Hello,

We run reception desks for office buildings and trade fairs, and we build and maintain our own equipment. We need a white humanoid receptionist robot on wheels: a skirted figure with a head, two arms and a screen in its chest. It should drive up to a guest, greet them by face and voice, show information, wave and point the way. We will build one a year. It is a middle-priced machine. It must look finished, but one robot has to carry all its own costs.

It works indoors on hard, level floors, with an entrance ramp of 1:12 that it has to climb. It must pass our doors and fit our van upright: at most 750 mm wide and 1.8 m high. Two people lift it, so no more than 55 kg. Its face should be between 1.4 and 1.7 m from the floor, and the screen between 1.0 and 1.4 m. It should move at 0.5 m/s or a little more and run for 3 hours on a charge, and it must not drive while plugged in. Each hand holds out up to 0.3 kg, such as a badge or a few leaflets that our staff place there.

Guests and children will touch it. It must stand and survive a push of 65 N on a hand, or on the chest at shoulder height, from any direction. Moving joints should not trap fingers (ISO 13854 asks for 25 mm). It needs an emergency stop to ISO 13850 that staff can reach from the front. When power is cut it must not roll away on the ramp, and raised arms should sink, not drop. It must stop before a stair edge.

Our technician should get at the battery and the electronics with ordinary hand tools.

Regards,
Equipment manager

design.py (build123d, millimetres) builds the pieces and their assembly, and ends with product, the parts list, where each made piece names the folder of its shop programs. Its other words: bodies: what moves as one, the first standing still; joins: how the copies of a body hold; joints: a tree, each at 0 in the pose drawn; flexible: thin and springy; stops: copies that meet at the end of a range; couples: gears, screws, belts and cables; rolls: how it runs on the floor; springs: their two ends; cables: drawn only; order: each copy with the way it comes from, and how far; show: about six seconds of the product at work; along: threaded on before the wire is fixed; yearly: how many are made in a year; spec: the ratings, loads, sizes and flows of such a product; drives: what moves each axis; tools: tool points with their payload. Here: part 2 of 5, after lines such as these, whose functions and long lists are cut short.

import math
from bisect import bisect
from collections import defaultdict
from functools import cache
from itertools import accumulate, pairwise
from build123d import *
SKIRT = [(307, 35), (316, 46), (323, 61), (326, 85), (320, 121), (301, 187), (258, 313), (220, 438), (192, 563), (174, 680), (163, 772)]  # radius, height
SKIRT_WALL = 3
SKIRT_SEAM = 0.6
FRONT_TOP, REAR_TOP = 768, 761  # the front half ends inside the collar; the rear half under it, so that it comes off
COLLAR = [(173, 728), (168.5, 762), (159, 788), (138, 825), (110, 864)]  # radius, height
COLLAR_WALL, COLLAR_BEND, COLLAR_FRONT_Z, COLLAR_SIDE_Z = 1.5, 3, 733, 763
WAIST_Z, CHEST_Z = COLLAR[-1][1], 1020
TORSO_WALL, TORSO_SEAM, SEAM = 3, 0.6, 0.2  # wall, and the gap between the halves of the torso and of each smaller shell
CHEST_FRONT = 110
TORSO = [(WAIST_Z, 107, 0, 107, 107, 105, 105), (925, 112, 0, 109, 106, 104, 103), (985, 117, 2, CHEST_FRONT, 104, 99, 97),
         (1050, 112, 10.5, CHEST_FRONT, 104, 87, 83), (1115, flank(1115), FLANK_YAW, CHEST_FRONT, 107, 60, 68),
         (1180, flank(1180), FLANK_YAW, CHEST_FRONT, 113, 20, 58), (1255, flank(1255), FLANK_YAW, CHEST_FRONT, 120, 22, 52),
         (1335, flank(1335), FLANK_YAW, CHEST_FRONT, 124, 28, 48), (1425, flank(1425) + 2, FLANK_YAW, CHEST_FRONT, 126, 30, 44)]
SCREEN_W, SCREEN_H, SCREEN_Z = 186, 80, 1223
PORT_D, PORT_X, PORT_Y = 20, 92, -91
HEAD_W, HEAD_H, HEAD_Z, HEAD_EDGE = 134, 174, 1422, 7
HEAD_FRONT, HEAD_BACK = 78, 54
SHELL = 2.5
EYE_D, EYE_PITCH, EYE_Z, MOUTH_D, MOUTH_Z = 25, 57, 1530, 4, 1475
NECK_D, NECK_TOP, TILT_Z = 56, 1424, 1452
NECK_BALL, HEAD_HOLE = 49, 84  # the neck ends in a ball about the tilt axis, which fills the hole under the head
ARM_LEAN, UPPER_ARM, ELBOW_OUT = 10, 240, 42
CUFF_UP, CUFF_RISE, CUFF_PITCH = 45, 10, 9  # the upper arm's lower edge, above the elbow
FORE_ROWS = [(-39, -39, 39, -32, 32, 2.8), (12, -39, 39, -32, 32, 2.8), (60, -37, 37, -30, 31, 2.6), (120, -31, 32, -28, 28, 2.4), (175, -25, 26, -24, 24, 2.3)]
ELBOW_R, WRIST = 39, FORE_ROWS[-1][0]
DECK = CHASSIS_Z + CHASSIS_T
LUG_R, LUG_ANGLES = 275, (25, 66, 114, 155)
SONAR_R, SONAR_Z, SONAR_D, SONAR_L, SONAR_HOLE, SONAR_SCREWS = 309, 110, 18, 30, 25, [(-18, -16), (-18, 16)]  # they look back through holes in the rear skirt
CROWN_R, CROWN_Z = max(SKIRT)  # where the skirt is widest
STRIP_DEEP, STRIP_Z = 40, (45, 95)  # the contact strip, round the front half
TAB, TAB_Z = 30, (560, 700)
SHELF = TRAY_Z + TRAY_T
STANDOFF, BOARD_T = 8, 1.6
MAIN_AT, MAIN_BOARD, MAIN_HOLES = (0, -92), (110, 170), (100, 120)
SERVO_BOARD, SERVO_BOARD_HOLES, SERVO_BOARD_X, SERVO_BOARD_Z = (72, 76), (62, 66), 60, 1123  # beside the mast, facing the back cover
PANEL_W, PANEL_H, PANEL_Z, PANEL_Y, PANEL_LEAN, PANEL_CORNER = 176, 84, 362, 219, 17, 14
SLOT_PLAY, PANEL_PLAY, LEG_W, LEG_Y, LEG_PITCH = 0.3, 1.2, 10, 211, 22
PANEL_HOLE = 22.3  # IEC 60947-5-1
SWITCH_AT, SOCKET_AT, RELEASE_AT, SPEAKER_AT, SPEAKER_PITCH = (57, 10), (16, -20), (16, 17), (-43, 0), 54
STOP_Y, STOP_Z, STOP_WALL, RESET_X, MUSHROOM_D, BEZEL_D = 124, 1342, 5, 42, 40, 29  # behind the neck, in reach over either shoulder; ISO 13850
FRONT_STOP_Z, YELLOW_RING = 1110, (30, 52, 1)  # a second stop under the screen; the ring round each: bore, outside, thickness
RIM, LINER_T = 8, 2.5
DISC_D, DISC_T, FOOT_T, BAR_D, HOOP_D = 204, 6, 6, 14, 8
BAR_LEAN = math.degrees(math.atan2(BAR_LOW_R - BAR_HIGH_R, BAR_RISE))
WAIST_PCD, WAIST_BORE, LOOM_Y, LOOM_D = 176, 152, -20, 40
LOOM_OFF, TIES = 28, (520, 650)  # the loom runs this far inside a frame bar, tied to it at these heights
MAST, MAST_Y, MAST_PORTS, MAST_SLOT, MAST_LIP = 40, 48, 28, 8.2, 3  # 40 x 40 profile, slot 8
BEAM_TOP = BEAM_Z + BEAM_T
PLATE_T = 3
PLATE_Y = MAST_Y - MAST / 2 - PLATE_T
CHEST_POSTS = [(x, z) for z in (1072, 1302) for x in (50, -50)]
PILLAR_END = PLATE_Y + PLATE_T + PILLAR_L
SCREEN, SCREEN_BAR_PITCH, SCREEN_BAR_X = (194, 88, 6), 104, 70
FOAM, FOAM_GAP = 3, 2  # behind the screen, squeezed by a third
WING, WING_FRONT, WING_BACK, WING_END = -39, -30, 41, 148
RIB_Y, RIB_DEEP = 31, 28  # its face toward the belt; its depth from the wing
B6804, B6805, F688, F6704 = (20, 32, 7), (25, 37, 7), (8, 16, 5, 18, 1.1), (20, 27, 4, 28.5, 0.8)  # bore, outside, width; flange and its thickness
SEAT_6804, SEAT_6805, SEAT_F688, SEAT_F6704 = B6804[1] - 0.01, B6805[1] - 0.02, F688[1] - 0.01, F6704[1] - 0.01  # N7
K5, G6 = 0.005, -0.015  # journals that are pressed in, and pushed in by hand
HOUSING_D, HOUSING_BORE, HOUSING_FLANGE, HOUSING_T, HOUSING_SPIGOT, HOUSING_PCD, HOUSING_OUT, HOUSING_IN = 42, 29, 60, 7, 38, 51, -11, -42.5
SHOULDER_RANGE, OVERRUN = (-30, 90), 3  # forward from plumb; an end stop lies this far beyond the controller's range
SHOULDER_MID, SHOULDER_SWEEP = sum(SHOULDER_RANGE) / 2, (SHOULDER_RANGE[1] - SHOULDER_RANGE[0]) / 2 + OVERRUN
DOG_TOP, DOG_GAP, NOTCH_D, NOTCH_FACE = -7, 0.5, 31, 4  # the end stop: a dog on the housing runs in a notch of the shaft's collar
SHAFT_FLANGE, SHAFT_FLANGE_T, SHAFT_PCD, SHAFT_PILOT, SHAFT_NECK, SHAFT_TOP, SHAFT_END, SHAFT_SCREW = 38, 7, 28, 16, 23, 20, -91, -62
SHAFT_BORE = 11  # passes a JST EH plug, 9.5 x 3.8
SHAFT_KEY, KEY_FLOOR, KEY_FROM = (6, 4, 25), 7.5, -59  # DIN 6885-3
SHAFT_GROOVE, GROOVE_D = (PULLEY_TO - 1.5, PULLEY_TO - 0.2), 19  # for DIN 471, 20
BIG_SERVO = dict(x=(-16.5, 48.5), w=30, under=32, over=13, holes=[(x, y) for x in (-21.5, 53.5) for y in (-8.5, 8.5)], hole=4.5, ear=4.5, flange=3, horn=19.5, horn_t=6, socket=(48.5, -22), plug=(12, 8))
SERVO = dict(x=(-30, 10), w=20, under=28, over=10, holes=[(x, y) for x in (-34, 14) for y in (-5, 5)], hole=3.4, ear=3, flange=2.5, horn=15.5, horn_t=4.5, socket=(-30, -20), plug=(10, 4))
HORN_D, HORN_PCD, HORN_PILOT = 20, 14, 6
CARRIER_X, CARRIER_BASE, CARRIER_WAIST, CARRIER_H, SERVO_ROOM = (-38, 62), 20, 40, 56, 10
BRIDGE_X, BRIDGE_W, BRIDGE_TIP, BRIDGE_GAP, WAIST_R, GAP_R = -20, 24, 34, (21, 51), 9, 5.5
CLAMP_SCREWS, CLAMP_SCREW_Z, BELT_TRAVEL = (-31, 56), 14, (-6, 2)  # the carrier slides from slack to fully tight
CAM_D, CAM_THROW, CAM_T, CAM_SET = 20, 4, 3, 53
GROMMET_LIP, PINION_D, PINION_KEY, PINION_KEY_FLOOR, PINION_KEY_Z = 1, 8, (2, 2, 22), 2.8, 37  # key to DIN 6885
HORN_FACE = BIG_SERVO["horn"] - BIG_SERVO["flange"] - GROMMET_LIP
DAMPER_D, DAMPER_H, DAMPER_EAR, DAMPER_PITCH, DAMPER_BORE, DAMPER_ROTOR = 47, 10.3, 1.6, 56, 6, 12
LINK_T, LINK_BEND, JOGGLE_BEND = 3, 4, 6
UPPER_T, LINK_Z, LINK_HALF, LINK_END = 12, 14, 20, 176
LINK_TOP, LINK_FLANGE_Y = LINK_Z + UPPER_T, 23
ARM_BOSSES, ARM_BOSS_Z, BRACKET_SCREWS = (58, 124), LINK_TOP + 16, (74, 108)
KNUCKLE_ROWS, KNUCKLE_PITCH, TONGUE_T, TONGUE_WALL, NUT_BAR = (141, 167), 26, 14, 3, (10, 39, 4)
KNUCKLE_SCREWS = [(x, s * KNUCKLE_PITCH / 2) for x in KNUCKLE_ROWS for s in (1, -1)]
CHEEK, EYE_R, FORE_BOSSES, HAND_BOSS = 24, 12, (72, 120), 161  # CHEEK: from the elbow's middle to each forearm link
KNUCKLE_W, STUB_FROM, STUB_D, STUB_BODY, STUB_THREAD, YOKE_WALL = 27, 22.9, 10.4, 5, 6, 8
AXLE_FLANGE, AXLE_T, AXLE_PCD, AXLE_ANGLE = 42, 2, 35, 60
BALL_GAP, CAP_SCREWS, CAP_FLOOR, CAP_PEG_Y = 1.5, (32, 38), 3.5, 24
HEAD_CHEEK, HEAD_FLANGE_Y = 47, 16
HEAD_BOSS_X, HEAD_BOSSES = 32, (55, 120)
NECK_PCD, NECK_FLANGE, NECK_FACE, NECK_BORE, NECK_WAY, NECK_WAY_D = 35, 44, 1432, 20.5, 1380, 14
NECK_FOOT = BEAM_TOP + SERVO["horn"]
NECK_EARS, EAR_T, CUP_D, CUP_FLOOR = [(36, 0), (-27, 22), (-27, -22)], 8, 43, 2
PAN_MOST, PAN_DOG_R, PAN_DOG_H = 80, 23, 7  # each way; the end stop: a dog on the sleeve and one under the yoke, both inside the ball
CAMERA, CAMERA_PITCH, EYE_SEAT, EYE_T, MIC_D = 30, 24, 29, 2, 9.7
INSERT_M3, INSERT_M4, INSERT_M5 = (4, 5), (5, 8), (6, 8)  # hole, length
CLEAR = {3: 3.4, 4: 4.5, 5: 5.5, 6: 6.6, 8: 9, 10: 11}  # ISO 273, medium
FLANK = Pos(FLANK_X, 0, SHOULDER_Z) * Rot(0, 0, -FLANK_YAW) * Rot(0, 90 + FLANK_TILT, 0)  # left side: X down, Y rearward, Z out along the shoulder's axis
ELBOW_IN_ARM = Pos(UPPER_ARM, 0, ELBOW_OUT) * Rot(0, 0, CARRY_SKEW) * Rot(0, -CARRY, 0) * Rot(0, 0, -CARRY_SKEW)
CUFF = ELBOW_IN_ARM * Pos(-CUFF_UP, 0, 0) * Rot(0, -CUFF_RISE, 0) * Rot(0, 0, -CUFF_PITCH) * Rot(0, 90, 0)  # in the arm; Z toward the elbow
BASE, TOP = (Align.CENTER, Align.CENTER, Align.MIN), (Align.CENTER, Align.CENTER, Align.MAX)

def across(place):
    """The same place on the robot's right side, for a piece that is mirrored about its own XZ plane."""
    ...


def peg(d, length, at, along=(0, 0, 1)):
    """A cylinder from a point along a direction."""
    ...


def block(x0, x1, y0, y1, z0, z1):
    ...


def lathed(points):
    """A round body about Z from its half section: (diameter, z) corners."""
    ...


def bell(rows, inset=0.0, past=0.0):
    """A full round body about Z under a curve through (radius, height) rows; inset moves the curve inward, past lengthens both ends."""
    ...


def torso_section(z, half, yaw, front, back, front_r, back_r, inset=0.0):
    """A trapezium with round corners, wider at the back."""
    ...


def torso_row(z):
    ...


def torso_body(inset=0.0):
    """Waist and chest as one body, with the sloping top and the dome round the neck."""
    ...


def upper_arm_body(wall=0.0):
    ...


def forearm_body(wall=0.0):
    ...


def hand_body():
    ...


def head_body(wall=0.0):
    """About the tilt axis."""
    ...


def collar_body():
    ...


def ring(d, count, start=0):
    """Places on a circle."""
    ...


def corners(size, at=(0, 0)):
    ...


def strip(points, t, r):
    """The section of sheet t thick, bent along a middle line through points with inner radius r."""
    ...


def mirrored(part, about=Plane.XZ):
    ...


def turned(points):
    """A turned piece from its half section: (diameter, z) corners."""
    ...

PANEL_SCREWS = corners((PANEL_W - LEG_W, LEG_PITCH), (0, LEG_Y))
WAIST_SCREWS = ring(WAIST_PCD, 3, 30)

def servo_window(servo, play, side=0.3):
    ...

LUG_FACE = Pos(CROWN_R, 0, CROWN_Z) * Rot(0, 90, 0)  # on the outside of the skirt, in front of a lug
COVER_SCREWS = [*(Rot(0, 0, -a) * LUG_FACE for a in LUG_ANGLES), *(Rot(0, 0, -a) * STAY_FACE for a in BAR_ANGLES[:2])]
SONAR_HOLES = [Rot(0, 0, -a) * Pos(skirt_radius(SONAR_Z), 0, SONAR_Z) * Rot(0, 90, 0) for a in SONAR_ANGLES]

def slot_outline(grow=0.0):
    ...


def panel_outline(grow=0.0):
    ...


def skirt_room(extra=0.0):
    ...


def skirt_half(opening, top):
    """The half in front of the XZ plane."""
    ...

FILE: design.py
@cache
def make_contact_strip():
    """Bonded round the front half of the skirt; a touch brakes the wheels."""
    inner, outer, (low, high) = 2 * CROWN_R - 40, 2 * (CROWN_R + STRIP_DEEP), STRIP_Z
    with BuildPart() as p:
        add(lathed([(inner, low), (outer - 16, low), (outer, low + 8), (outer, high - 8), (outer - 16, high), (inner, high)]))
        add(skirt_room(-SKIRT_WALL - 0.05), mode=Mode.SUBTRACT)
        split(bisect_by=Plane.XZ.offset(SKIRT_SEAM / 2))
    return p.part


@cache
def make_skirt_rear():
    """The service cover, over battery, fuses, boards and wheels: four screws at its foot and two at its top free it, and no lead hangs on it."""
    with BuildPart() as p:
        add(skirt_half(panel_outline(PANEL_PLAY), REAR_TOP))
        add([place * peg(CLEAR[5], 10, (0, 0, -8)) for place in COVER_SCREWS], mode=Mode.SUBTRACT)
        add([place * peg(SONAR_HOLE, 20, (0, 0, -12)) for place in SONAR_HOLES], mode=Mode.SUBTRACT)
    return p.part


def seam_tab(z, side):
    """Bonded inside one half of the skirt; its tongue keeps the other half flush."""
    with BuildPart() as p:
        for y0, y1, gap in ((-TAB, -SKIRT_SEAM, 0.05), (-SKIRT_SEAM, TAB / 2, 0.5)):
            add(block(*sorted((0, side * CROWN_R)), y0, y1, z, z + TAB) & skirt_room(gap))
        add(skirt_room(3.3), mode=Mode.SUBTRACT)
    return p.part


@cache
def make_lower_seam_tab():
    return seam_tab(TAB_Z[0], 1)


@cache
def make_upper_seam_tab():
    return seam_tab(TAB_Z[1], -1)


def liner(outline, gap):
    """A sleeve through an opening of the skirt, flush outside, with a rim that lies that gap behind it."""
    with BuildPart() as rim:
        with BuildSketch(Plane.XZ):
            add(outline(RIM))
        extrude(amount=400)
        add(skirt_room(gap), mode=Mode.INTERSECT)
        add(skirt_room(gap + LINER_T), mode=Mode.SUBTRACT)
    with BuildPart() as p:
        with BuildSketch(Plane.XZ):
            add(outline())
        extrude(amount=400)
        add(bell(SKIRT), mode=Mode.INTERSECT)
        add(rim.part)
    return p.part


@cache
def make_slot_insert():
    with BuildPart() as p:
        add(liner(slot_outline, 0.05))
        with BuildSketch(Plane.XZ):
            add(slot_outline(-LINER_T))
        extrude(amount=400, mode=Mode.SUBTRACT)
        add(skirt_room(2 * LINER_T), mode=Mode.SUBTRACT)
    return p.part


PANEL = Pos(0, -PANEL_Y, PANEL_Z) * Rot(90 - PANEL_LEAN, 0, 0)  # the switch panel's face, before the rear half is turned round
SPEAKER_SCREWS = corners((SPEAKER_PITCH, SPEAKER_PITCH), SPEAKER_AT)
SPEAKER_SEAT = -PLATE_T - 8


@cache
def make_switch_panel():
    """Stands on the tray on two legs, and looks out through the service cover."""
    toe, heel = -LEG_Y - LEG_PITCH / 2 - 6, -LEG_Y + LEG_PITCH / 2 + 6
    with BuildPart() as legs:
        for x, _ in PANEL_SCREWS[:2]:
            with BuildSketch(Plane.YZ.offset(x)):
                Polygon((toe, SHELF), (heel, SHELF), (heel - 8, PANEL_Z + 24), (toe, PANEL_Z + 24), align=None)
            extrude(amount=LEG_W / 2, both=True)
        split(bisect_by=Plane(PANEL).offset(-1), keep=Keep.BOTTOM)
        add([peg(INSERT_M4[0], INSERT_M4[1] + 3, (x, -y, SHELF)) for x, y in PANEL_SCREWS], mode=Mode.SUBTRACT)
    with BuildPart() as well:
        with BuildSketch(Plane.XZ):
            add(panel_outline(-LINER_T))
        extrude(amount=400)
        split(bisect_by=Plane(PANEL))
    with BuildPart() as p:
        add(liner(panel_outline, 0.6))
        split(bisect_by=Plane(PANEL).offset(-PLATE_T))
        add(well.part, mode=Mode.SUBTRACT)
        add(legs.part)
        with BuildSketch(Plane(PANEL).offset(-PLATE_T)):
            with Locations(SPEAKER_AT):
                Circle(32)
                Circle(29.5, mode=Mode.SUBTRACT)
            with Locations(SPEAKER_SCREWS):
                Circle(4)
                Circle(1.15, mode=Mode.SUBTRACT)
        extrude(amount=SPEAKER_SEAT + PLATE_T)
        with BuildSketch(Plane(PANEL)):
            with Locations(SWITCH_AT, SOCKET_AT, RELEASE_AT):
                Circle(PANEL_HOLE / 2)
            with Locations(SPEAKER_AT):
                with Locations([(0, 0), *ring(16, 6), *ring(32, 12), *ring(48, 18)]):
                    Circle(2)
        extrude(amount=-PLATE_T, mode=Mode.SUBTRACT)
    return p.part


@cache
def make_skirt_lug():
    """Screwed to the chassis plate; the skirt's front half is bonded to four, its rear half screwed to four."""
    with BuildPart() as p:
        with BuildSketch(Plane.XZ):
            Polygon((LUG_R - 10, DECK), (330, DECK), (330, DECK + 44), (308, DECK + 44), (LUG_R + 10, DECK + 13), (LUG_R - 10, DECK + 13), align=None)
        extrude(amount=13, both=True)
        add(skirt_room(0.05).rotate(Axis.Z, 90), mode=Mode.INTERSECT)
        add([peg(INSERT_M5[0], 13, (LUG_R, 0, DECK)), LUG_FACE * peg(INSERT_M5[0], 14, (0, 0, -14))], mode=Mode.SUBTRACT)
    return p.part


@cache
def collar_room():
    with BuildPart() as p:
        add(bell(COLLAR, COLLAR_WALL, 6))
        split(bisect_by=Plane.XY.offset(WAIST_Z - COLLAR_WALL), keep=Keep.BOTTOM)
        fillet(p.faces().sort_by(Axis.Z)[-1].edges(), COLLAR_BEND)
    return p.part


@cache
def make_collar():
    """It laps over the top of the skirt, and its flange is clamped between frame and waist."""
    with BuildPart() as p:
        add(collar_body())
        add(collar_room(), mode=Mode.SUBTRACT)
        with BuildSketch(Plane.XY.offset(WAIST_Z)):
            Circle(WAIST_BORE / 2)
            with Locations(WAIST_SCREWS):
                Circle(CLEAR[5] / 2)
        extrude(amount=-COLLAR_WALL - 1, mode=Mode.SUBTRACT)
    return p.part


# ================================================================ waist, chest and back, in the robot's own frame
@cache
def torso_shell():
    with BuildPart() as p:
        add(torso_body())
        add(torso_body(TORSO_WALL), mode=Mode.SUBTRACT)
    return p.part


@cache
def make_waist():  # a piece of its own, for the printer's room
    foot, top = torso_row(CHEST_Z - 8), torso_row(CHEST_Z)
    with BuildPart() as ledge:
        loft([torso_section(*foot, 1.5), torso_section(*top, 1.5)])
        loft([torso_section(*foot, 2.5), torso_section(*top, 8.5)], mode=Mode.SUBTRACT)
    with BuildPart() as p:
        add(torso_shell())
        split(bisect_by=Plane.XY.offset(CHEST_Z), keep=Keep.BOTTOM)
        with BuildSketch(Plane.XY.offset(WAIST_Z)):
            Circle(TORSO[0][1] - 1)
            Circle(WAIST_BORE / 2, mode=Mode.SUBTRACT)
            with Locations(WAIST_SCREWS):
                Circle(CLEAR[5] / 2, mode=Mode.SUBTRACT)
        extrude(amount=4)
        add(ledge.part)
        with BuildSketch(Plane.XY.offset(CHEST_Z)):  # the lip that locates chest and back
            add(torso_section(0, *top[1:], 5.5))
            add(torso_section(0, *top[1:], 8.5), mode=Mode.SUBTRACT)
        extrude(amount=5)
    return p.part


def torso_half(side):
    """What lies above the waist, in front of the shoulders' axes (-1) or behind them (1)."""
    with BuildPart() as p:
        add(torso_shell())
        add(block(-250, 250, *sorted((side * TORSO_SEAM / 2, side * 200)), CHEST_Z + 0.05, HEAD_Z + 20), mode=Mode.INTERSECT)
        add(peg(NECK_D + 3, 60, (0, 0, BEAM_TOP)), mode=Mode.SUBTRACT)
        for place in (FLANK, across(FLANK)):
            add(place * peg(SHAFT_NECK + 5, 20, (0, 0, -10)), mode=Mode.SUBTRACT)
    return p.part


def chest_posts(side):
    """Four posts from the chest plate to the shell in front of it (-1), or from the pillars to the shell behind them (1)."""
    start = PILLAR_END if side > 0 else PLATE_Y
    with BuildPart() as p:
        for x, z in CHEST_POSTS:
            add(Solid.make_cone(6.5, 10 - side * 0.5, 150, Plane((x, start, z), z_dir=(0, side, 0))))
        add(torso_body(TORSO_WALL / 2), mode=Mode.INTERSECT)
    return p.part


SCREEN_AT = Pos(0, TORSO_WALL + 1.5 - CHEST_FRONT, SCREEN_Z) * Rot(-90, 0, 0)  # Z points into the chest
SCREEN_SCREWS = corners((2 * SCREEN_BAR_X, SCREEN_BAR_PITCH))
PORT_Z, CLAMP_Z = 1334, SCREEN[2] + FOAM_GAP
CHEST_STOP = Plane((0, -CHEST_FRONT, FRONT_STOP_Z), x_dir=(-1, 0, 0), z_dir=(0, -1, 0)).location


@cache
def make_chest():
    with BuildPart() as sockets:  # of the two microphones; they grow out of the front wall at 45 degrees
        with BuildSketch(Plane.XY.offset(PORT_Z - 50)):
            for x in (PORT_X, -PORT_X):
                SlotCenterPoint((x, PORT_Y - 15), (x, PORT_Y), PORT_D + 5)
        extrude(amount=70)
        split(bisect_by=Plane((0, PORT_Y, PORT_Z - 22), z_dir=(0, -1, 1)))
        add(torso_body(TORSO_WALL / 2), mode=Mode.INTERSECT)
    with BuildPart() as p:
        add(torso_half(-1))
        add(chest_posts(-1))
        with BuildSketch(Plane(CHEST_STOP).offset(-1.5)):  # the front stop button's seat
            Circle(BEZEL_D / 2 + 4)
        extrude(amount=1.5 - STOP_WALL)
        add(CHEST_STOP * peg(PANEL_HOLE, STOP_WALL + 2, (0, 0, -STOP_WALL - 1)), mode=Mode.SUBTRACT)
        with BuildSketch(Plane(SCREEN_AT)):  # the screen's seat
            Rectangle(SCREEN[0], SCREEN_BAR_PITCH + 10)
        extrude(amount=-2.5)
        with BuildSketch(Plane(SCREEN_AT)) as pads:
            with Locations(SCREEN_SCREWS):
                Rectangle(12, SCREEN_BAR_PITCH - SCREEN[1] - 0.6)
            with Locations([(s * (SCREEN[0] / 2 + 1.8), -SCREEN_H / 2 + 8) for s in (1, -1)]):
                Rectangle(3, 16)
        extrude(amount=CLAMP_Z)
        extrude(pads.sketch, amount=-2.5)
        with BuildSketch(Plane(SCREEN_AT).offset(CLAMP_Z)):
            with Locations(SCREEN_SCREWS):
                Circle(INSERT_M3[0] / 2)
        extrude(amount=-INSERT_M3[1] - 2, mode=Mode.SUBTRACT)
        with BuildSketch(Plane(SCREEN_AT).offset(1)):
            RectangleRounded(SCREEN_W, SCREEN_H, 2)
        extrude(amount=-10, mode=Mode.SUBTRACT)
        add(sockets.part)
        for x in (PORT_X, -PORT_X):
            add([peg(PORT_D + 0.5, 40, (x, PORT_Y, PORT_Z - 8)), block(x - 8.3, x + 8.3, PORT_Y - 4.5, PORT_Y + 4.5, PORT_Z - 40, PORT_Z)], mode=Mode.SUBTRACT)  # the floor passes a USB-A plug
        for x, z in CHEST_POSTS:
            add(peg(INSERT_M4[0], INSERT_M4[1] + 4, (x, PLATE_Y, z), (0, -1, 0)), mode=Mode.SUBTRACT)
    return p.part


BACK_SEAT = PILLAR_END + 5
STOP_FACE = Plane((0, STOP_Y, STOP_Z), x_dir=(1, 0, 0), z_dir=(0, 1, 0)).location
BUTTONS = {"Stop button": (0, 0), "Reset button": (RESET_X, 0)}


@cache
def make_back_cover():
    with BuildPart() as p:
        add(torso_half(1))
        add(chest_posts(1))
        for x, z in CHEST_POSTS:
            add(peg(CLEAR[4], 10, (x, PILLAR_END, z), (0, 1, 0)), mode=Mode.SUBTRACT)
            add(peg(8.5, 100, (x, BACK_SEAT, z), (0, 1, 0)), mode=Mode.SUBTRACT)
        with BuildSketch(Plane(STOP_FACE)) as seats:
            with Locations(*BUTTONS.values()):
                Circle(BEZEL_D / 2 + 2)
            Circle(YELLOW_RING[1] / 2 + 0.5)
        extrude(amount=-STOP_WALL)
        extrude(seats.sketch, amount=STOP_WALL, mode=Mode.SUBTRACT)
        add([STOP_FACE * peg(PANEL_HOLE, STOP_WALL, (*at, -STOP_WALL)) for at in BUTTONS.values()], mode=Mode.SUBTRACT)
        with BuildSketch(Plane.XZ.offset(-MAST_Y)):  # vents
            with Locations((0, SCREEN_Z)):
                with GridLocations(12, 0, 7, 1):
                    SlotOverall(60, 4, rotation=90)
        extrude(amount=-100, mode=Mode.SUBTRACT)
    return p.part


@cache
def make_screen_clamp():
    with BuildPart() as p:
        with BuildSketch():
            SlotOverall(SCREEN_BAR_PITCH + 12, 12, rotation=90)
            with GridLocations(0, SCREEN_BAR_PITCH, 1, 2):
                Circle(CLEAR[3] / 2, mode=Mode.SUBTRACT)
        extrude(amount=2)
    return p.part


# ================================================================ shoulder
HOUSING_HOLES = [at for s in (1, -1) for at in ring(HOUSING_PCD, 4, 45 + s * SHOULDER_MID)]  # four for the left side, four for the right


@cache
def make_shoulder_housing():
    """Two 6804 bearings, each pressed in from its end by its outer ring. Its dog, toward -X, stops the arm before the servo's travel ends."""
    seat, w, out, inner = SEAT_6804, B6804[2], HOUSING_OUT, HOUSING_IN
    with BuildPart() as p:
        add(turned([(seat + 1, out), (HOUSING_D, out), (HOUSING_D, WING + HOUSING_T), (HOUSING_FLANGE, WING + HOUSING_T), (HOUSING_FLANGE, WING), (HOUSING_SPIGOT, WING),
                    (HOUSING_SPIGOT, inner + 0.5), (HOUSING_SPIGOT - 1, inner), (seat + 1, inner), (seat, inner + 0.5), (seat, inner + w), (HOUSING_BORE, inner + w), (HOUSING_BORE, out - w), (seat, out - w), (seat, out - 0.5)]))
        with BuildSketch(Plane.XY.offset(out)):
            Circle(HOUSING_D / 2)
            Circle((seat + 1) / 2, mode=Mode.SUBTRACT)
            with Locations([Rot(0, 0, s * SHOULDER_SWEEP) * Pos(-NOTCH_FACE, 0) for s in (1, -1)]):
                Rectangle(HOUSING_FLANGE, HOUSING_FLANGE, align=(Align.MIN, Align.CENTER), mode=Mode.SUBTRACT)
        extrude(amount=DOG_TOP - out)
        with Locations(HOUSING_HOLES):
            Hole(CLEAR[4] / 2)
    return p.part


@cache
def make_bearing_spacer():
    """Between the two inner rings; its collar keeps it central until the shaft is in."""
    bore, rim, collar, low, high = B6804[0] + 0.5, SHAFT_NECK + 0.5, HOUSING_BORE - 0.8, HOUSING_IN + B6804[2], HOUSING_OUT - B6804[2]
    return turned([(bore, low), (rim, low), (rim, low + 2), (collar, low + 2), (collar, high - 2), (rim, high - 2), (rim, high), (bore, high)])


@cache
def make_shoulder_shaft():
    """Hollow, for the elbow servo's lead. It is pushed through bearings and pulley by hand; the key slides in from its end, and a DIN 471 circlip keeps both."""
    d, top, (far, near) = B6804[0] + G6, SHAFT_TOP, SHAFT_GROOVE
    with BuildPart() as p:
        add(turned([(SHAFT_BORE, top), (SHAFT_PILOT - 1, top), (SHAFT_PILOT, top - 0.5), (SHAFT_PILOT, LINK_Z), (SHAFT_FLANGE, LINK_Z), (SHAFT_FLANGE, LINK_Z - SHAFT_FLANGE_T), (SHAFT_NECK, LINK_Z - SHAFT_FLANGE_T),
                    (SHAFT_NECK, HOUSING_OUT), (d, HOUSING_OUT), (d, near), (GROOVE_D, near), (GROOVE_D, far), (d, far), (d, SHAFT_END + 0.8), (d - 1.6, SHAFT_END), (SHAFT_BORE, SHAFT_END)]))
        with BuildSketch(Plane.XY.offset(DOG_TOP)):  # the collar, notched for the housing's dog
            Circle(HOUSING_D / 2)
            with Locations((-NOTCH_FACE, 0)):
                Rectangle(HOUSING_D, HOUSING_D, align=(Align.MAX, Align.CENTER), mode=Mode.SUBTRACT)
            Circle(NOTCH_D / 2)
            Circle(SHAFT_BORE / 2, mode=Mode.SUBTRACT)
        extrude(amount=HOUSING_OUT + DOG_GAP - DOG_TOP)
        with BuildSketch(Plane.YZ.offset(-KEY_FLOOR)):
            SlotCenterPoint((0, SHAFT_END), (0, KEY_FROM - SHAFT_KEY[0] / 2), SHAFT_KEY[0])
        extrude(amount=-d, mode=Mode.SUBTRACT)
        for x, y in ring(SHAFT_PCD, 4, 45):
            add(peg(4, SHAFT_FLANGE_T, (x, y, LINK_Z - SHAFT_FLANGE_T)), mode=Mode.SUBTRACT)
    return p.part


DAMPER_SCREWS = [(s * DAMPER_PITCH / 2, 0) for s in (-1, 1)]
FEET = (BIG_SERVO["x"][0] - 1, BIG_SERVO["x"][1] + 1)  # the servo's case lies between them
FLANGE_ROOM, M3_DEEP, M4_DEEP, M5_DEEP = F6704[3] + 1, 8, 8, 11


@cache
def make_servo_carrier():
    """Servo, small pulley and damper are built on it as a unit. Its two bearing seats are bored in line, and take the belt's pull, 230 N each at stall.
    Its bridge stands inside the belt's loop, so that the belt comes off with nothing taken apart."""
    (top, bottom), (floor, roof) = CARRIER_X, BRIDGE_GAP
    with BuildPart() as p:
        with BuildSketch():
            with Locations(((top + bottom) / 2, 0)):
                Rectangle(bottom - top, 2 * RIB_Y)
            with Locations([(sum(FEET) / 2, s * CARRIER_WAIST) for s in (1, -1)]):
                RectangleRounded(FEET[1] - FEET[0], CARRIER_WAIST, WAIST_R, mode=Mode.SUBTRACT)
        extrude(amount=CARRIER_BASE)
        add(block(top, BRIDGE_TIP, -BRIDGE_W / 2, BRIDGE_W / 2, CARRIER_BASE, CARRIER_H))
        add(block(*FEET, -RIB_Y, RIB_Y, 0, SERVO_ROOM), mode=Mode.SUBTRACT)
        with BuildSketch(Plane.XZ):
            with Locations((BRIDGE_X, floor)):
                RectangleRounded(bottom - BRIDGE_X, roof - floor, GAP_R, align=Align.MIN)
        extrude(amount=BRIDGE_W, both=True, mode=Mode.SUBTRACT)
        for d, depth in ((FLANGE_ROOM, HORN_FACE + F6704[4]), (SEAT_F6704, floor + 1), (SEAT_F688, CARRIER_H)):
            Cylinder(d / 2, depth, align=BASE, mode=Mode.SUBTRACT)
        add([peg(3, M3_DEEP, (x, y, 0)) for x, y in BIG_SERVO["holes"]], mode=Mode.SUBTRACT)
        add([peg(4, M4_DEEP, (x, y, CARRIER_H), (0, 0, -1)) for x, y in DAMPER_SCREWS], mode=Mode.SUBTRACT)
        add([peg(5, M5_DEEP, (x, s * RIB_Y, CLAMP_SCREW_Z), (0, -s, 0)) for x in CLAMP_SCREWS for s in (1, -1)], mode=Mode.SUBTRACT)  # one piece serves both shoulders
    return p.part


@cache
def make_tension_cam():
    """A 4 mm hex key turns it against the carrier's upper screw, and its own screw clamps it."""
    with BuildPart() as p:
        with BuildSketch():
            with Locations((CAM_THROW, 0)):
                Circle(CAM_D / 2)
            Circle(CLEAR[4] / 2, mode=Mode.SUBTRACT)
            with Locations((2 * CAM_THROW, 0)):
                RegularPolygon(2.1, 6, major_radius=False, rotation=30, mode=Mode.SUBTRACT)
        extrude(amount=CAM_T)
    return p.part


JOURNAL_FLANGE, JOURNAL_STEP, JOURNAL_END, PILOT_DEEP = HORN_FACE + F6704[2], CARRIER_H - 1, CARRIER_H + 10, 2


def pulley_journal(stock=0.0):
    """Before its keyway and holes; stock is left a side on the damper's seat, for grinding."""
    d, seat, end, pilot = F6704[0] + G6, PINION_D + G6, DAMPER_BORE + G6 + 2 * stock, HORN_PILOT + 0.02
    return turned([(0, HORN_FACE + PILOT_DEEP), (pilot, HORN_FACE + PILOT_DEEP), (pilot, HORN_FACE + 0.3), (pilot + 0.6, HORN_FACE), (d, HORN_FACE), (d, JOURNAL_FLANGE - 0.3), (d - 0.6, JOURNAL_FLANGE),
                   (seat, JOURNAL_FLANGE), (seat, JOURNAL_STEP - 0.4), (seat - 0.8, JOURNAL_STEP), (end, JOURNAL_STEP), (end, JOURNAL_END - 0.3 - stock), (end - 0.6 - 2 * stock, JOURNAL_END), (0, JOURNAL_END)])


@cache
def make_pulley_journal():
    """The small pulley's shaft, in one piece from bearing to bearing. The servo hangs on its flange by the horn's pilot, and rubber grommets take the servo's torque."""
    with BuildPart() as p:
        add(pulley_journal())
        with BuildSketch(Plane.YZ.offset(-PINION_KEY_FLOOR)):
            with Locations((0, PINION_KEY_Z)):
                SlotOverall(PINION_KEY[2] + 0.2, PINION_KEY[0], rotation=90)
        extrude(amount=-PINION_D, mode=Mode.SUBTRACT)
        add([peg(CLEAR[3], F6704[2], (x, y, HORN_FACE)) for x, y in ring(HORN_PCD, 4, 45)], mode=Mode.SUBTRACT)
    return p.part


# ================================================================ upper arm, in ARM
@cache
def make_upper_link():
    """Carries the whole arm: 34 MPa at its root under SIDE_PUSH with the elbow straight."""
    with BuildPart() as p:
        with BuildSketch(Plane.XY.offset(LINK_Z)) as s:
            Circle(LINK_HALF)
            Rectangle(LINK_END, 2 * LINK_HALF, align=(Align.MIN, Align.CENTER))
            chamfer(s.vertices().group_by(Axis.X)[-1], 2)
            for d, places in {SHAFT_PILOT + 0.3: [(0, 0)], CLEAR[4]: ring(SHAFT_PCD, 4, 45) + KNUCKLE_SCREWS, 4: [(x, 0) for x in BRACKET_SCREWS]}.items():
                with Locations(places):
                    Circle(d / 2, mode=Mode.SUBTRACT)
        extrude(amount=UPPER_T)
    return p.part


@cache
def make_nut_bar():
    """Two lie in the knuckle's tongue and clamp it to the upper link; SIDE_PUSH pulls the worst screw with 400 N, 2 MPa on the nylon."""
    with BuildPart() as p:
        with BuildSketch():
            RectangleRounded(*NUT_BAR[:2], 2)
            with GridLocations(0, KNUCKLE_PITCH, 1, 2):
                Circle(2, mode=Mode.SUBTRACT)
        extrude(amount=NUT_BAR[2])
    return p.part


BRACKET_X = sum(ARM_BOSSES) / 2


@cache
def make_shell_bracket():
    """An angle on the upper link, about its own middle; both halves of the arm's shell are clamped on its flange."""
    t, high = LINK_T, ARM_BOSS_Z - LINK_TOP
    with BuildPart() as p:
        with BuildSketch(Plane.YZ):
            add(strip([(-8, t / 2), (LINK_FLANGE_Y + t / 2, t / 2), (LINK_FLANGE_Y + t / 2, high + 8)], t, LINK_BEND))
        extrude(amount=ARM_BOSSES[1] - BRACKET_X + 8, both=True)
        add([peg(CLEAR[4], t, (x - BRACKET_X, 0, 0)) for x in BRACKET_SCREWS], mode=Mode.SUBTRACT)
        add([peg(CLEAR[3], t, (x - BRACKET_X, LINK_FLANGE_Y, high), (0, 1, 0)) for x in ARM_BOSSES], mode=Mode.SUBTRACT)
    return p.part


@cache
def upper_arm_shell():
    with BuildPart() as p:
        add(upper_arm_body())
        add(upper_arm_body(SHELL), mode=Mode.SUBTRACT)
        split(bisect_by=Plane(CUFF), keep=Keep.BOTTOM)
        add(peg(SHAFT_NECK + 4, 14, (0, 0, 0)), mode=Mode.SUBTRACT)
    return p.part


def bosses(body, places, along, d):
    """Bosses from places to the middle of a shell's wall."""
    with BuildPart() as p:
        for at in places:
            add(peg(d, 120, at, along))
        add(body(SHELL / 2), mode=Mode.INTERSECT)
    return p.part


def insert_hole(at, along):
    return peg(INSERT_M3[0], INSERT_M3[1] + 2, at, along)


def screw_well(at, along, floor=3):
    """A clearance hole through a boss's floor, and room for the head and the driver behind it."""
    return Plane(at, z_dir=along).location * lathed([(0, -1), (CLEAR[3], -1), (CLEAR[3], floor), (6.6, floor), (6.6, 120), (0, 120)])


@cache
def make_arm_front_left():
    places = [(x, LINK_FLANGE_Y, ARM_BOSS_Z) for x in ARM_BOSSES]
    with BuildPart() as p:
        add(upper_arm_shell())
        split(bisect_by=Plane.XZ.offset(SEAM / 2))
        add(bosses(upper_arm_body, places, (0, -1, 0), 10))
        add([insert_hole(at, (0, -1, 0)) for at in places], mode=Mode.SUBTRACT)
    return p.part


@cache
def make_arm_rear_left():
    places = [(x, LINK_FLANGE_Y + LINK_T, ARM_BOSS_Z) for x in ARM_BOSSES]
    with BuildPart() as p:
        add(upper_arm_shell())
        split(bisect_by=Plane.XZ.offset(-SEAM / 2), keep=Keep.BOTTOM)
        add(bosses(upper_arm_body, places, (0, 1, 0), 11))
        add([screw_well(at, (0, 1, 0)) for at in places], mode=Mode.SUBTRACT)
    return p.part


@cache
def make_arm_front_right():
    return mirrored(make_arm_front_left())


@cache
def make_arm_rear_right():
    return mirrored(make_arm_rear_left())


def servo_seat(depth):
    """The pocket of a standard servo and its four pilot holes, under the flange."""
    with BuildPart() as p:
        with BuildSketch():
            add(servo_window(SERVO, 0.3))
        extrude(amount=-depth)
        with BuildSketch():
            with Locations(SERVO["holes"]):
                Circle(1.15)
        extrude(amount=-9)
    return p.part


ELBOW_SEAT = CHEEK - SERVO["horn"]
ELBOW_FLOOR, CAP_TOP = ELBOW_SEAT - SERVO["under"] - 0.2, CHEEK - 0.5 - F6704[4]
ELBOW_MOST = 100
AXLE_SCREWS = ring(AXLE_PCD, 2, AXLE_ANGLE) + ring(AXLE_PCD, 2, -AXLE_ANGLE)
CAP_PEGS = [(0, s * CAP_PEG_Y) for s in (1, -1)]
JOURNAL = [(STUB_D, 0), (F688[0] + K5, 0), (F688[0] + K5, 0.4 - F688[2]), (F688[0] - 0.8, -F688[2]), (0, -F688[2])]  # of an F688 bearing, along -Z from its shoulder


@cache
def make_elbow_axle():
    """Carries the forearm's far bearing; its flange lies in a recess of the knuckle, on four screws."""
    top = ELBOW_FLOOR + STUB_FROM
    with BuildPart() as p:
        add(turned([(0, top), (AXLE_FLANGE, top), (AXLE_FLANGE, top - AXLE_T), (STUB_D, top - AXLE_T), *JOURNAL]))
        with Locations(AXLE_SCREWS):
            Hole(CLEAR[3] / 2)
    return p.part


def elbow_ball(z0, z1):
    """A slice of the ball that lies close under the forearm's shell, and keeps fingers out of its slot."""
    inside = SHELL + BALL_GAP
    with BuildPart() as p:
        with BuildSketch(Plane.XZ):
            Ellipse(ELBOW_R - inside, FORE_ROWS[0][4] - inside)
            with Locations((0, z0)):
                Rectangle(ELBOW_R, z1 - z0, align=(Align.MAX, Align.MIN), mode=Mode.INTERSECT)
        revolve(axis=Axis.Z)
    return p.part


@cache
def make_elbow_cap():
    """Holds the bearing round the servo's horn, which takes the forearm's side load off the spline; the bearing is bonded in last, and so lines up with the servo."""
    half, nose = SERVO["w"] / 2 + 0.5, SERVO["x"][1] + 0.5
    with BuildPart() as p:
        add(elbow_ball(ELBOW_SEAT, CAP_TOP))
        add([block(-ELBOW_R, x, -half, half, ELBOW_SEAT, ELBOW_SEAT + high) for x, high in ((nose, SERVO["over"] + 0.3), (nose + 7.5, 5.5))], mode=Mode.SUBTRACT)
        Hole(F6704[1] / 2 + 0.15)
        add([screw_well((x, y, ELBOW_SEAT), (0, 0, 1), CAP_FLOOR) for x, y in corners(CAP_SCREWS)], mode=Mode.SUBTRACT)
        add([Pos(x, y, ELBOW_SEAT) * lathed([(0, 0), (6, 0), (6, -3.5), (5, -4), (0, -4)]) for x, y in CAP_PEGS])
    return p.part

@cache
def make_knuckle_left():
    """Closes the upper arm's shell, and holds the elbow servo between the cap and the axle that carry the forearm."""
    with BuildPart() as sweep_:
        with BuildSketch():
            SlotCenterPoint((60, 0), (0, 0), 2 * ELBOW_R + 4)
        extrude(amount=34.5, both=True)
        fillet(sweep_.edges().filter_by(Plane.XY), 27)
    with BuildPart() as neck:
        with BuildSketch(Plane.XY.offset(ELBOW_SEAT)) as s:
            Polygon((-CUFF_UP - 6, -KNUCKLE_W / 2), (18, -KNUCKLE_W / 2), (18, KNUCKLE_W / 2), (-CUFF_UP - 6, KNUCKLE_W / 2), align=None)
            fillet(s.vertices().group_by(Axis.X)[-1], 5)
        extrude(amount=-ELBOW_SEAT - STUB_FROM + 0.5)
        add(elbow_ball(ELBOW_FLOOR - 1.5, ELBOW_SEAT))
        add(peg(AXLE_FLANGE + 0.3, 5, (0, 0, ELBOW_FLOOR), (0, 0, -1)), mode=Mode.SUBTRACT)
        add([insert_hole((x, y, ELBOW_FLOOR), (0, 0, 1)) for x, y in AXLE_SCREWS], mode=Mode.SUBTRACT)
        add([insert_hole((x, y, ELBOW_SEAT), (0, 0, -1)) for x, y in corners(CAP_SCREWS)], mode=Mode.SUBTRACT)
        add([peg(6.4, 5, (x, y, ELBOW_SEAT), (0, 0, -1)) for x, y in CAP_PEGS], mode=Mode.SUBTRACT)
    with BuildPart() as mouth:  # room for the shell's edge
        add(upper_arm_body(-6))
        split(bisect_by=Plane(CUFF).offset(0.6), keep=Keep.BOTTOM)
        add(upper_arm_body(SHELL + 0.25), mode=Mode.SUBTRACT)
    tip, half, floor = KNUCKLE_ROWS[0] - 8, LINK_HALF + 0.2, LINK_TOP + TONGUE_T
    with BuildPart() as tongue:  # a channel, whose walls take the upper link between them
        add(block(tip, UPPER_ARM - CUFF_UP, -half - TONGUE_WALL, half + TONGUE_WALL, LINK_TOP - 7, floor + NUT_BAR[2] + TONGUE_WALL))
        add(block(tip, LINK_END + 0.3, -half, half, LINK_Z, LINK_TOP), mode=Mode.SUBTRACT)
        split(bisect_by=Plane(CUFF), keep=Keep.BOTTOM)
    with BuildPart() as p:
        add(upper_arm_body(SHELL + 0.4))
        split(bisect_by=Plane(CUFF).offset(-9))
        split(bisect_by=Plane(CUFF).offset(13), keep=Keep.BOTTOM)
        add(ELBOW_IN_ARM * Rot(0, 0, -ELBOW_MOST) * sweep_.part, mode=Mode.SUBTRACT)
        add(ELBOW_IN_ARM * neck.part)
        split(bisect_by=Plane.XY.offset(SHELL + 4))  # clear of the chest's flank
        add(mouth.part, mode=Mode.SUBTRACT)
        add(tongue.part)
        add(ELBOW_IN_ARM * Pos(0, 0, ELBOW_SEAT) * servo_seat(ELBOW_SEAT - ELBOW_FLOOR), mode=Mode.SUBTRACT)
        add(ELBOW_IN_ARM * block(-38, 0, -10.5, 10.5, ELBOW_SEAT, 60), mode=Mode.SUBTRACT)
        end, z = SERVO["socket"][0], ELBOW_SEAT + SERVO["socket"][1]
        add(ELBOW_IN_ARM * block(end - 30, end, -6.5, 6.5, -ELBOW_R, z + 4), mode=Mode.SUBTRACT)  # the groove for the servo's lead and plug
        wide, long, high = (size + 0.4 for size in NUT_BAR)
        add([block(x - wide / 2, x + wide / 2, -long / 2, half + TONGUE_WALL, floor, floor + high) for x in KNUCKLE_ROWS], mode=Mode.SUBTRACT)
        add([peg(CLEAR[4], TONGUE_T + high + TONGUE_WALL, (x, y, LINK_TOP)) for x, y in KNUCKLE_SCREWS], mode=Mode.SUBTRACT)
    return p.part


@cache
def make_knuckle_right():
    return mirrored(make_knuckle_left())


# ================================================================ forearm and hand, in FOREARM
HORN_HOLES = {HORN_PILOT + 0.2: [(0, 0)], CLEAR[3]: ring(HORN_PCD, 4, 45)}
BEARING_HOLE = {SEAT_F688: [(0, 0)]}


def forearm_link(holes):
    t, start = LINK_T, 28
    with BuildPart() as p:
        with BuildSketch(Plane.XZ):
            add(strip([(-EYE_R - 1, CHEEK + t / 2), (start, CHEEK + t / 2), (start + CHEEK, t / 2), (FORE_BOSSES[1] + EYE_R + 1, t / 2)], t, JOGGLE_BEND))
        extrude(amount=EYE_R + 1, both=True)
        with BuildSketch():
            SlotCenterPoint((FORE_BOSSES[1] / 2, 0), (0, 0), 2 * EYE_R)
            for d, places in [*holes.items(), (CLEAR[3], [(x, 0) for x in FORE_BOSSES])]:
                with Locations(places):
                    Circle(d / 2, mode=Mode.SUBTRACT)
        extrude(amount=40, mode=Mode.INTERSECT)
    return p.part


@cache
def make_horn_link():
    return forearm_link(HORN_HOLES)


@cache
def make_idler_link():
    return forearm_link(BEARING_HOLE)


@cache
def forearm_shell():
    """With the slot in which the knuckle swings."""
    half = KNUCKLE_W / 2 + 2
    reach = [tuple((Rot(0, 0, ELBOW_MOST + 1) * Pos(x, -half)).position)[:2] for x in (0, -70)]
    with BuildPart() as p:
        add(forearm_body())
        add(forearm_body(SHELL), mode=Mode.SUBTRACT)
        with BuildSketch(Plane.XY.offset(-CHEEK - 0.3)):
            Polygon(reach[0], (0, half), (-70, half), (-70, -70), reach[1], align=None)
        extrude(amount=2 * CHEEK - 4, mode=Mode.SUBTRACT)
    return p.part


@cache
def make_forearm_outer_left():
    places = [(x, 0, LINK_T) for x in (*FORE_BOSSES, HAND_BOSS)]
    with BuildPart() as p:
        add(forearm_shell())
        split(bisect_by=Plane.XY.offset(SEAM / 2))
        add(bosses(forearm_body, places, (0, 0, 1), 10))
        add([insert_hole(at, (0, 0, 1)) for at in places], mode=Mode.SUBTRACT)
    return p.part


@cache
def make_forearm_inner_left():
    places = [(x, 0, -LINK_T) for x in (*FORE_BOSSES, HAND_BOSS)]
    with BuildPart() as p:
        add(forearm_shell())
        split(bisect_by=Plane.XY.offset(-SEAM / 2), keep=Keep.BOTTOM)
        add(bosses(forearm_body, places, (0, 0, -1), 11))
        add([screw_well(at, (0, 0, -1), 4) for at in places], mode=Mode.SUBTRACT)
    return p.part


@cache
def make_forearm_outer_right():
    return mirrored(make_forearm_outer_left())


@cache
def make_forearm_inner_right():
    return mirrored(make_forearm_inner_left())


@cache
def make_hand_left():
    with BuildPart() as p:
        add(hand_body())
        add(peg(42, 8, (WRIST - 6, 0, 0), (1, 0, 0)))  # spigot
        add(peg(34, 46, (WRIST - 6, 0, -1), (1, 0, 0)), mode=Mode.SUBTRACT)
        add(block(HAND_BOSS - 8, WRIST + 4, -18.5, 18.5, -LINK_T, LINK_T))
        with Locations((HAND_BOSS, 0)):
            Hole(CLEAR[3] / 2)
    return p.part


@cache
def make_hand_right():
    return mirrored(make_hand_left())


# ================================================================ neck, in the robot's own frame
NECK_SEAT = NECK_TOP - B6805[2]


def pan_dog(outer, low, high, toward):
    """One of the two dogs that stop the pan before the head's leads come taut, centred on that angle."""
    arc = 180 - PAN_MOST - OVERRUN
    with BuildPart() as p:
        with BuildSketch(Plane.XZ.rotated((0, 0, toward - arc / 2))):
            with Locations((PAN_DOG_R, low)):
                Rectangle(outer - PAN_DOG_R, high - low, align=Align.MIN)
        revolve(axis=Axis.Z, revolution_arc=arc)
    return p.part


@cache
def make_neck_sleeve():
    """Carries the bearing cup; the pan servo reaches in from one side, and the head's leads leave at the front."""
    seat, floor = CUP_D + 0.3, NECK_SEAT - CUP_FLOOR - 0.5
    with BuildPart() as p:
        add(turned([(NECK_D - 6, BEAM_TOP), (NECK_D, BEAM_TOP), (NECK_D, NECK_TOP - 2), (NECK_D - 4, NECK_TOP), (seat + 1, NECK_TOP), (seat, NECK_TOP - 0.5), (seat, floor),
                    (38, floor), (38, floor - 2), (NECK_D - 6, floor - 8)]))
        with BuildSketch(Plane.XY.offset(BEAM_TOP)):
            for x, y in NECK_EARS:
                SlotCenterPoint((0.85 * x, 0.85 * y), (x, y), 10)
            Circle(NECK_D / 2 - 2, mode=Mode.SUBTRACT)
            with Locations(NECK_EARS):
                Circle(CLEAR[3] / 2, mode=Mode.SUBTRACT)
        extrude(amount=EAR_T)
        add(pan_dog(NECK_D / 2, NECK_SEAT, NECK_TOP + PAN_DOG_H, 90))
        add(block(-40, 0, -11, 11, BEAM_TOP, BEAM_TOP + 12), mode=Mode.SUBTRACT)
        add(block(-8, 8, -40, 0, BEAM_TOP, BEAM_TOP + 20), mode=Mode.SUBTRACT)
    return p.part


@cache
def make_bearing_cup():
    """Holds the 6805 bearing; it is bonded into the sleeve with the neck shaft in place, and so lines up with the servo."""
    low = NECK_SEAT - CUP_FLOOR
    return turned([(34, low), (CUP_D, low), (CUP_D, NECK_TOP), (SEAT_6805 + 1, NECK_TOP), (SEAT_6805, NECK_TOP - 0.5), (SEAT_6805, NECK_SEAT), (34, NECK_SEAT)])


@cache
def make_neck_shaft():
    d, foot = B6805[0] + K5, NECK_FOOT
    with BuildPart() as p:
        add(turned([(HORN_PILOT + 0.2, foot), (d - 1.4, foot), (d - 0.4, foot + 0.5), (d - 0.4, NECK_SEAT - 1.5), (d, NECK_SEAT - 1), (d, NECK_TOP), (28, NECK_TOP), (28, NECK_TOP + 2), (NECK_FLANGE, NECK_TOP + 2),
                    (NECK_FLANGE, NECK_FACE), (NECK_BORE, NECK_FACE), (NECK_BORE, foot + 3), (HORN_PILOT + 0.2, foot + 3)]))
        add(peg(NECK_WAY_D, d, (0, 0, NECK_WAY), (0, -1, 0)), mode=Mode.SUBTRACT)
        add([peg(CLEAR[3], 3, (x, y, foot)) for x, y in ring(HORN_PCD, 4, 45)], mode=Mode.SUBTRACT)
        add([peg(3, 6, (x, y, NECK_TOP + 2)) for x, y in ring(NECK_PCD, 3, 180)], mode=Mode.SUBTRACT)
    return p.part


# ================================================================ head, about the tilt axis
TILT_SERVO = Plane((HEAD_CHEEK - SERVO["horn"], 0, 0), x_dir=(0, 0, -1), z_dir=(1, 0, 0)).location
TILT_IDLER = Plane((0, 0, 0), x_dir=(0, 0, -1), z_dir=(1, 0, 0)).location
FLANGE_T = F688[4]
TILT_STUB = TILT_IDLER * Pos(0, 0, FLANGE_T - HEAD_CHEEK)
YOKE_FLOOR = NECK_FACE - TILT_Z


@cache
def make_stub_axle():
    """Carries the head's far bearing; a screw from behind draws it onto the floor of its seat in the yoke."""
    end = STUB_BODY - STUB_THREAD
    return turned([(0, end), (4, end), (4, STUB_BODY), (STUB_D - 0.8, STUB_BODY), (STUB_D, STUB_BODY - 0.4), *JOURNAL])


@cache
def make_tilt_yoke():
    """Its ball closes the hole under the head to 1.2 at every tilt."""
    seat, wall = TILT_SERVO.position.X, FLANGE_T + 0.5 - HEAD_CHEEK
    with BuildPart() as p:
        Sphere(NECK_BALL)
        split(bisect_by=Plane.XY.offset(-9), keep=Keep.BOTTOM)
        Hole(NECK_D / 2 + 1)
        add(lathed([(0, YOKE_FLOOR), (2 * NECK_BALL - 14, YOKE_FLOOR), (2 * NECK_BALL - 6, -8), (0, -8)]), mode=Mode.SUBTRACT)
        add(block(-NECK_BALL, NECK_BALL, -20, 20, YOKE_FLOOR, 0), mode=Mode.SUBTRACT)
        with BuildSketch(Plane.XY.offset(YOKE_FLOOR)):
            Circle(seat - 0.2)
            Rectangle(NECK_FLANGE, NECK_D + 12)
            Polygon((wall, -14), (seat, -14), (seat, 14), (wall, 14), align=None)
        extrude(amount=5)
        add(pan_dog(NECK_D / 2 + 2, YOKE_FLOOR - PAN_DOG_H, YOKE_FLOOR, -90))
        add(block(seat - 9, seat, -14, 14, YOKE_FLOOR, 39))
        with BuildSketch(Plane.YZ.offset(wall)):
            Circle(10)
            Polygon((-14, YOKE_FLOOR), (14, YOKE_FLOOR), (14, YOKE_FLOOR + 5), (10, 0), (-10, 0), (-14, YOKE_FLOOR + 5), align=None)
        extrude(amount=YOKE_WALL)
        add([TILT_STUB * peg(d, depth, (0, 0, 0)) for d, depth in ((STUB_D + 0.2, STUB_BODY), (CLEAR[4], YOKE_WALL + 1))], mode=Mode.SUBTRACT)
        add(TILT_SERVO * servo_seat(10), mode=Mode.SUBTRACT)
        add(peg(NECK_BORE - 0.3, 3, (0, 0, YOKE_FLOOR - 3)))  # pilot in the neck shaft
        for d, places in {15: [(0, 0)], CLEAR[3]: ring(NECK_PCD, 3, 180)}.items():
            add([peg(d, 8, (x, y, YOKE_FLOOR - 3)) for x, y in places], mode=Mode.SUBTRACT)
    return p.part


def head_cheek(holes):
    """The left one: a plate on the tilt axis, with a flange between the bosses of the head's halves."""
    t, low, high, edge = LINK_T, HEAD_BOSSES[0] - 8, HEAD_BOSSES[1] + 7, HEAD_FLANGE_Y - LINK_BEND
    with BuildPart() as p:
        with BuildSketch(Plane.YZ.offset(HEAD_CHEEK)):
            Circle(EYE_R - 0.5)
            Polygon((0.5 - EYE_R, 0), (EYE_R - 0.5, 0), (EYE_R - 0.5, high), (-4, high), (0.5 - EYE_R, low), align=None)
            for d, places in holes.items():
                with Locations(places):
                    Circle(d / 2, mode=Mode.SUBTRACT)
        extrude(amount=t)
        with BuildSketch(Plane.XY.offset(low)):
            add(strip([(HEAD_CHEEK + t / 2, edge - 3), (HEAD_CHEEK + t / 2, HEAD_FLANGE_Y + t / 2), (HEAD_BOSS_X - 7, HEAD_FLANGE_Y + t / 2)], t, LINK_BEND))
        extrude(amount=high - low)
        add([peg(CLEAR[3], t, (HEAD_BOSS_X, HEAD_FLANGE_Y, z), (0, 1, 0)) for z in HEAD_BOSSES], mode=Mode.SUBTRACT)
    return p.part


@cache
def make_horn_cheek():
    return head_cheek(HORN_HOLES)


@cache
def make_idler_cheek():
    return mirrored(head_cheek(BEARING_HOLE), Plane.YZ)


FACE = Pos(0, SHELL - HEAD_FRONT, -TILT_Z) * Rot(-90, 0, 0)  # inside of the face; Z points into the head, and -Y is the height above the floor
EYES = [(s * EYE_PITCH / 2, -EYE_Z) for s in (1, -1)]
CAMERA_SEAT = 14
CAMERA_SCREWS = corners((CAMERA_PITCH + 4, CAMERA_PITCH + 4), EYES[0])


def head_half(side):
    with BuildPart() as p:
        add(head_body())
        add(head_body(SHELL), mode=Mode.SUBTRACT)
        with BuildSketch(Plane.XY.offset(HEAD_Z - TILT_Z)):
            Circle(HEAD_HOLE / 2)
        extrude(amount=HEAD_EDGE, mode=Mode.SUBTRACT)
        add(block(-100, 100, *sorted((side * SEAM / 2, side * 100)), -100, 200), mode=Mode.INTERSECT)
    return p.part


@cache
def make_head_front():
    places = [(s * HEAD_BOSS_X, HEAD_FLANGE_Y, z) for s in (1, -1) for z in HEAD_BOSSES]
    with BuildPart() as p:
        add(head_half(-1))
        add(bosses(head_body, places, (0, -1, 0), 9))
        add([insert_hole(at, (0, -1, 0)) for at in places], mode=Mode.SUBTRACT)
        with BuildSketch(Plane(FACE)):  # camera posts and microphone socket
            with Locations(CAMERA_SCREWS):
                Circle(2.75)
        extrude(amount=CAMERA_SEAT)
        with BuildSketch(Plane(FACE)):
            with Locations((0, -MOUTH_Z)):
                Circle(MIC_D / 2 + 2)
                Circle(MIC_D / 2 + 0.1, mode=Mode.SUBTRACT)
        extrude(amount=5)
        with BuildSketch(Plane(FACE).offset(CAMERA_SEAT)):
            with Locations(CAMERA_SCREWS):
                Circle(0.85)
        extrude(amount=-7, mode=Mode.SUBTRACT)
        with BuildSketch(Plane(FACE)):
            with Locations(EYES):
                Circle(EYE_SEAT / 2 + 0.15)
        extrude(amount=-1.3, mode=Mode.SUBTRACT)
        with BuildSketch(Plane(FACE)):
            with Locations(EYES):
                Circle(EYE_D / 2)
            with Locations((0, -MOUTH_Z)):
                Circle(MOUTH_D / 2)
        extrude(amount=-SHELL, mode=Mode.SUBTRACT)
    return p.part


@cache
def make_head_rear():
    places = [(s * HEAD_BOSS_X, HEAD_FLANGE_Y + LINK_T, z) for s in (1, -1) for z in HEAD_BOSSES]
    with BuildPart() as lip:
        add(head_body(SHELL + 0.25))
        add(block(-100, 100, -4, 5, -10, 200), mode=Mode.INTERSECT)
        add(head_body(SHELL / 2) & block(-100, 100, 1, 5, -10, 200))
        add(head_body(SHELL + 1.75), mode=Mode.SUBTRACT)
    with BuildPart() as p:
        add(head_half(1))
        add(lip.part)
        add(bosses(head_body, places, (0, 1, 0), 11))
        add([screw_well(at, (0, 1, 0)) for at in places], mode=Mode.SUBTRACT)
    return p.part


@cache
def make_eye():
    with BuildPart() as p:
        Cylinder(EYE_SEAT / 2, EYE_T, align=BASE)
    return p.part


# ================================================================ circuit boards
def bare_board(size, holes):
    with BuildPart() as p:
        with BuildSketch():
            RectangleRounded(*size, 3)
            with Locations(corners(holes)):
                Circle(1.6, mode=Mode.SUBTRACT)
        extrude(amount=BOARD_T)
    return p.part


@cache
def make_main_board():
    return bare_board(MAIN_BOARD, MAIN_HOLES)


@cache
def make_servo_board():
    return bare_board(SERVO_BOARD, SERVO_BOARD_HOLES)


HEADS = {"ISO4762": {3: (5.5, 3, 2.5), 4: (7, 4, 3), 5: (8.5, 5, 4), 6: (10, 6, 5), 8: (13, 8, 6)},
         "ISO7380": {3: (5.7, 1.65, 2), 4: (7.6, 2.2, 2.5), 5: (9.5, 2.75, 3), 6: (10.5, 3.3, 4)}}  # head's diameter and height, key


@cache
def make_screw(standard, d, length):
    across_, high, key = HEADS[standard][d]
    crown = [(across_, 0.9 * high), (0.9 * across_, high)] if standard == "ISO4762" else [(across_, 0.15 * high), (0.85 * across_, 0.55 * high), (1.25 * key, high)]
    with BuildPart() as p:
        add(turned([(0, -length), (0.76 * d, -length), (d, 0.12 * d - length), (d, 0), (across_, 0), *crown, (0, high)]))
        with BuildSketch(Plane.XY.offset(high)):
            RegularPolygon(key / 2, 6, major_radius=False)
        extrude(amount=-0.55 * high, mode=Mode.SUBTRACT)
    return p.part


@cache
def make_tapping_screw(d, length):
    return turned([(0, -length), (0.2 * d, -length), (d, 0.8 * d - length), (d, 0), (1.9 * d, 0), (1.9 * d, 0.48 * d), (1.25 * d, 0.83 * d), (0, 0.83 * d)])


@cache
def make_set_screw(d, length):
    return turned([(0, -length), (0.76 * d, -length), (d, 0.12 * d - length), (d, 0), (d / 2, 0), (d / 2, -0.55 * d), (0, -0.55 * d)])


@cache
def make_nut(d, flats, high, crown=0.0):
    with BuildPart() as p:
        with BuildSketch():
            RegularPolygon(flats / 2, 6, major_radius=False)
        extrude(amount=high)
        if crown:
            add(lathed([(0, high), (0.93 * flats, high), (0.8 * flats, high + crown), (0, high + crown)]))
        Hole(d / 2)
    return p.part


@cache
def make_tube(bore, outside, z0, z1):
    """Inserts, support rings and bearing rings."""
    return turned([(bore, z0), (outside, z0), (outside, z1), (bore, z1)])


@cache
def make_clip(groove, outside, mouth, t=1):
    with BuildPart() as p:
        add(make_tube(groove, outside, 0, t))
        add(block(0, outside, -mouth / 2, mouth / 2, 0, t), mode=Mode.SUBTRACT)
    return p.part


@cache
def make_key(size, floor, z):
    w, high, long = size
    with BuildPart() as p:
        with BuildSketch(Plane.YZ.offset(-floor)):
            with Locations((0, z)):
                SlotOverall(long, w - 0.02, rotation=90)
        extrude(amount=-high)
    return p.part


@cache
def make_flanged_ring(size):
    _, outside, width, flange, t = size
    return turned([(outside - 2.6, 0), (flange, 0), (flange, t), (outside, t), (outside, width), (outside - 2.6, width)])


@cache
def make_grommet(hole, t, lip=2.5):
    rim = hole + 2 * lip
    return turned([(hole - 6, -2), (rim, -2), (rim, 0), (hole, 0), (hole, t), (rim, t), (rim, t + 2), (hole - 6, t + 2)])


@cache
def make_ring_terminal():
    with BuildPart() as p:
        with BuildSketch():
            SlotCenterPoint((-2.5, 0), (0, 0), 8)
            Circle(2.15, mode=Mode.SUBTRACT)
        extrude(amount=0.8)
        add(peg(4.4, 9, (-6.5, 0, 0.4)))  # crimp barrel
    return p.part


@cache
def make_cable_tie():
    """One loop round a frame bar, one round the loom."""
    apart = LOOM_OFF * math.cos(math.radians(BAR_LEAN))
    with BuildPart() as p:
        with BuildSketch():
            with Locations((-apart / 2, 0)):
                Rectangle(apart, 6)
            for x, r in ((0, BAR_D / 2), (-apart, 12.5)):
                with Locations((x, 0)):
                    Circle(r + 1.3)
                    Circle(r, mode=Mode.SUBTRACT)
        extrude(amount=2.4, both=True)
    return p.part


@cache
def make_foam_strip():
    with BuildPart() as p:
        Box(12, SCREEN_H, FOAM, align=BASE)
    return p.part


@cache
def make_standoff(d, flats, length, stud):
    with BuildPart() as p:
        with BuildSketch():
            RegularPolygon(flats / 2, 6, major_radius=False)
        extrude(amount=length)
        add(peg(d, stud, (0, 0, -stud)))
        add(peg(d, stud + 1, (0, 0, length), (0, 0, -1)), mode=Mode.SUBTRACT)
    return p.part


@cache
def make_slot_nut():
    with BuildPart() as p:
        with BuildSketch(Plane.XZ):
            Polygon((-7.6, 0), (-7.6, -4.2), (-5.6, -6.2), (5.6, -6.2), (7.6, -4.2), (7.6, 0), (3.9, 0), (3.9, 2), (-3.9, 2), (-3.9, 0), align=None)
        extrude(amount=10, both=True)
        Hole(3)
    return p.part
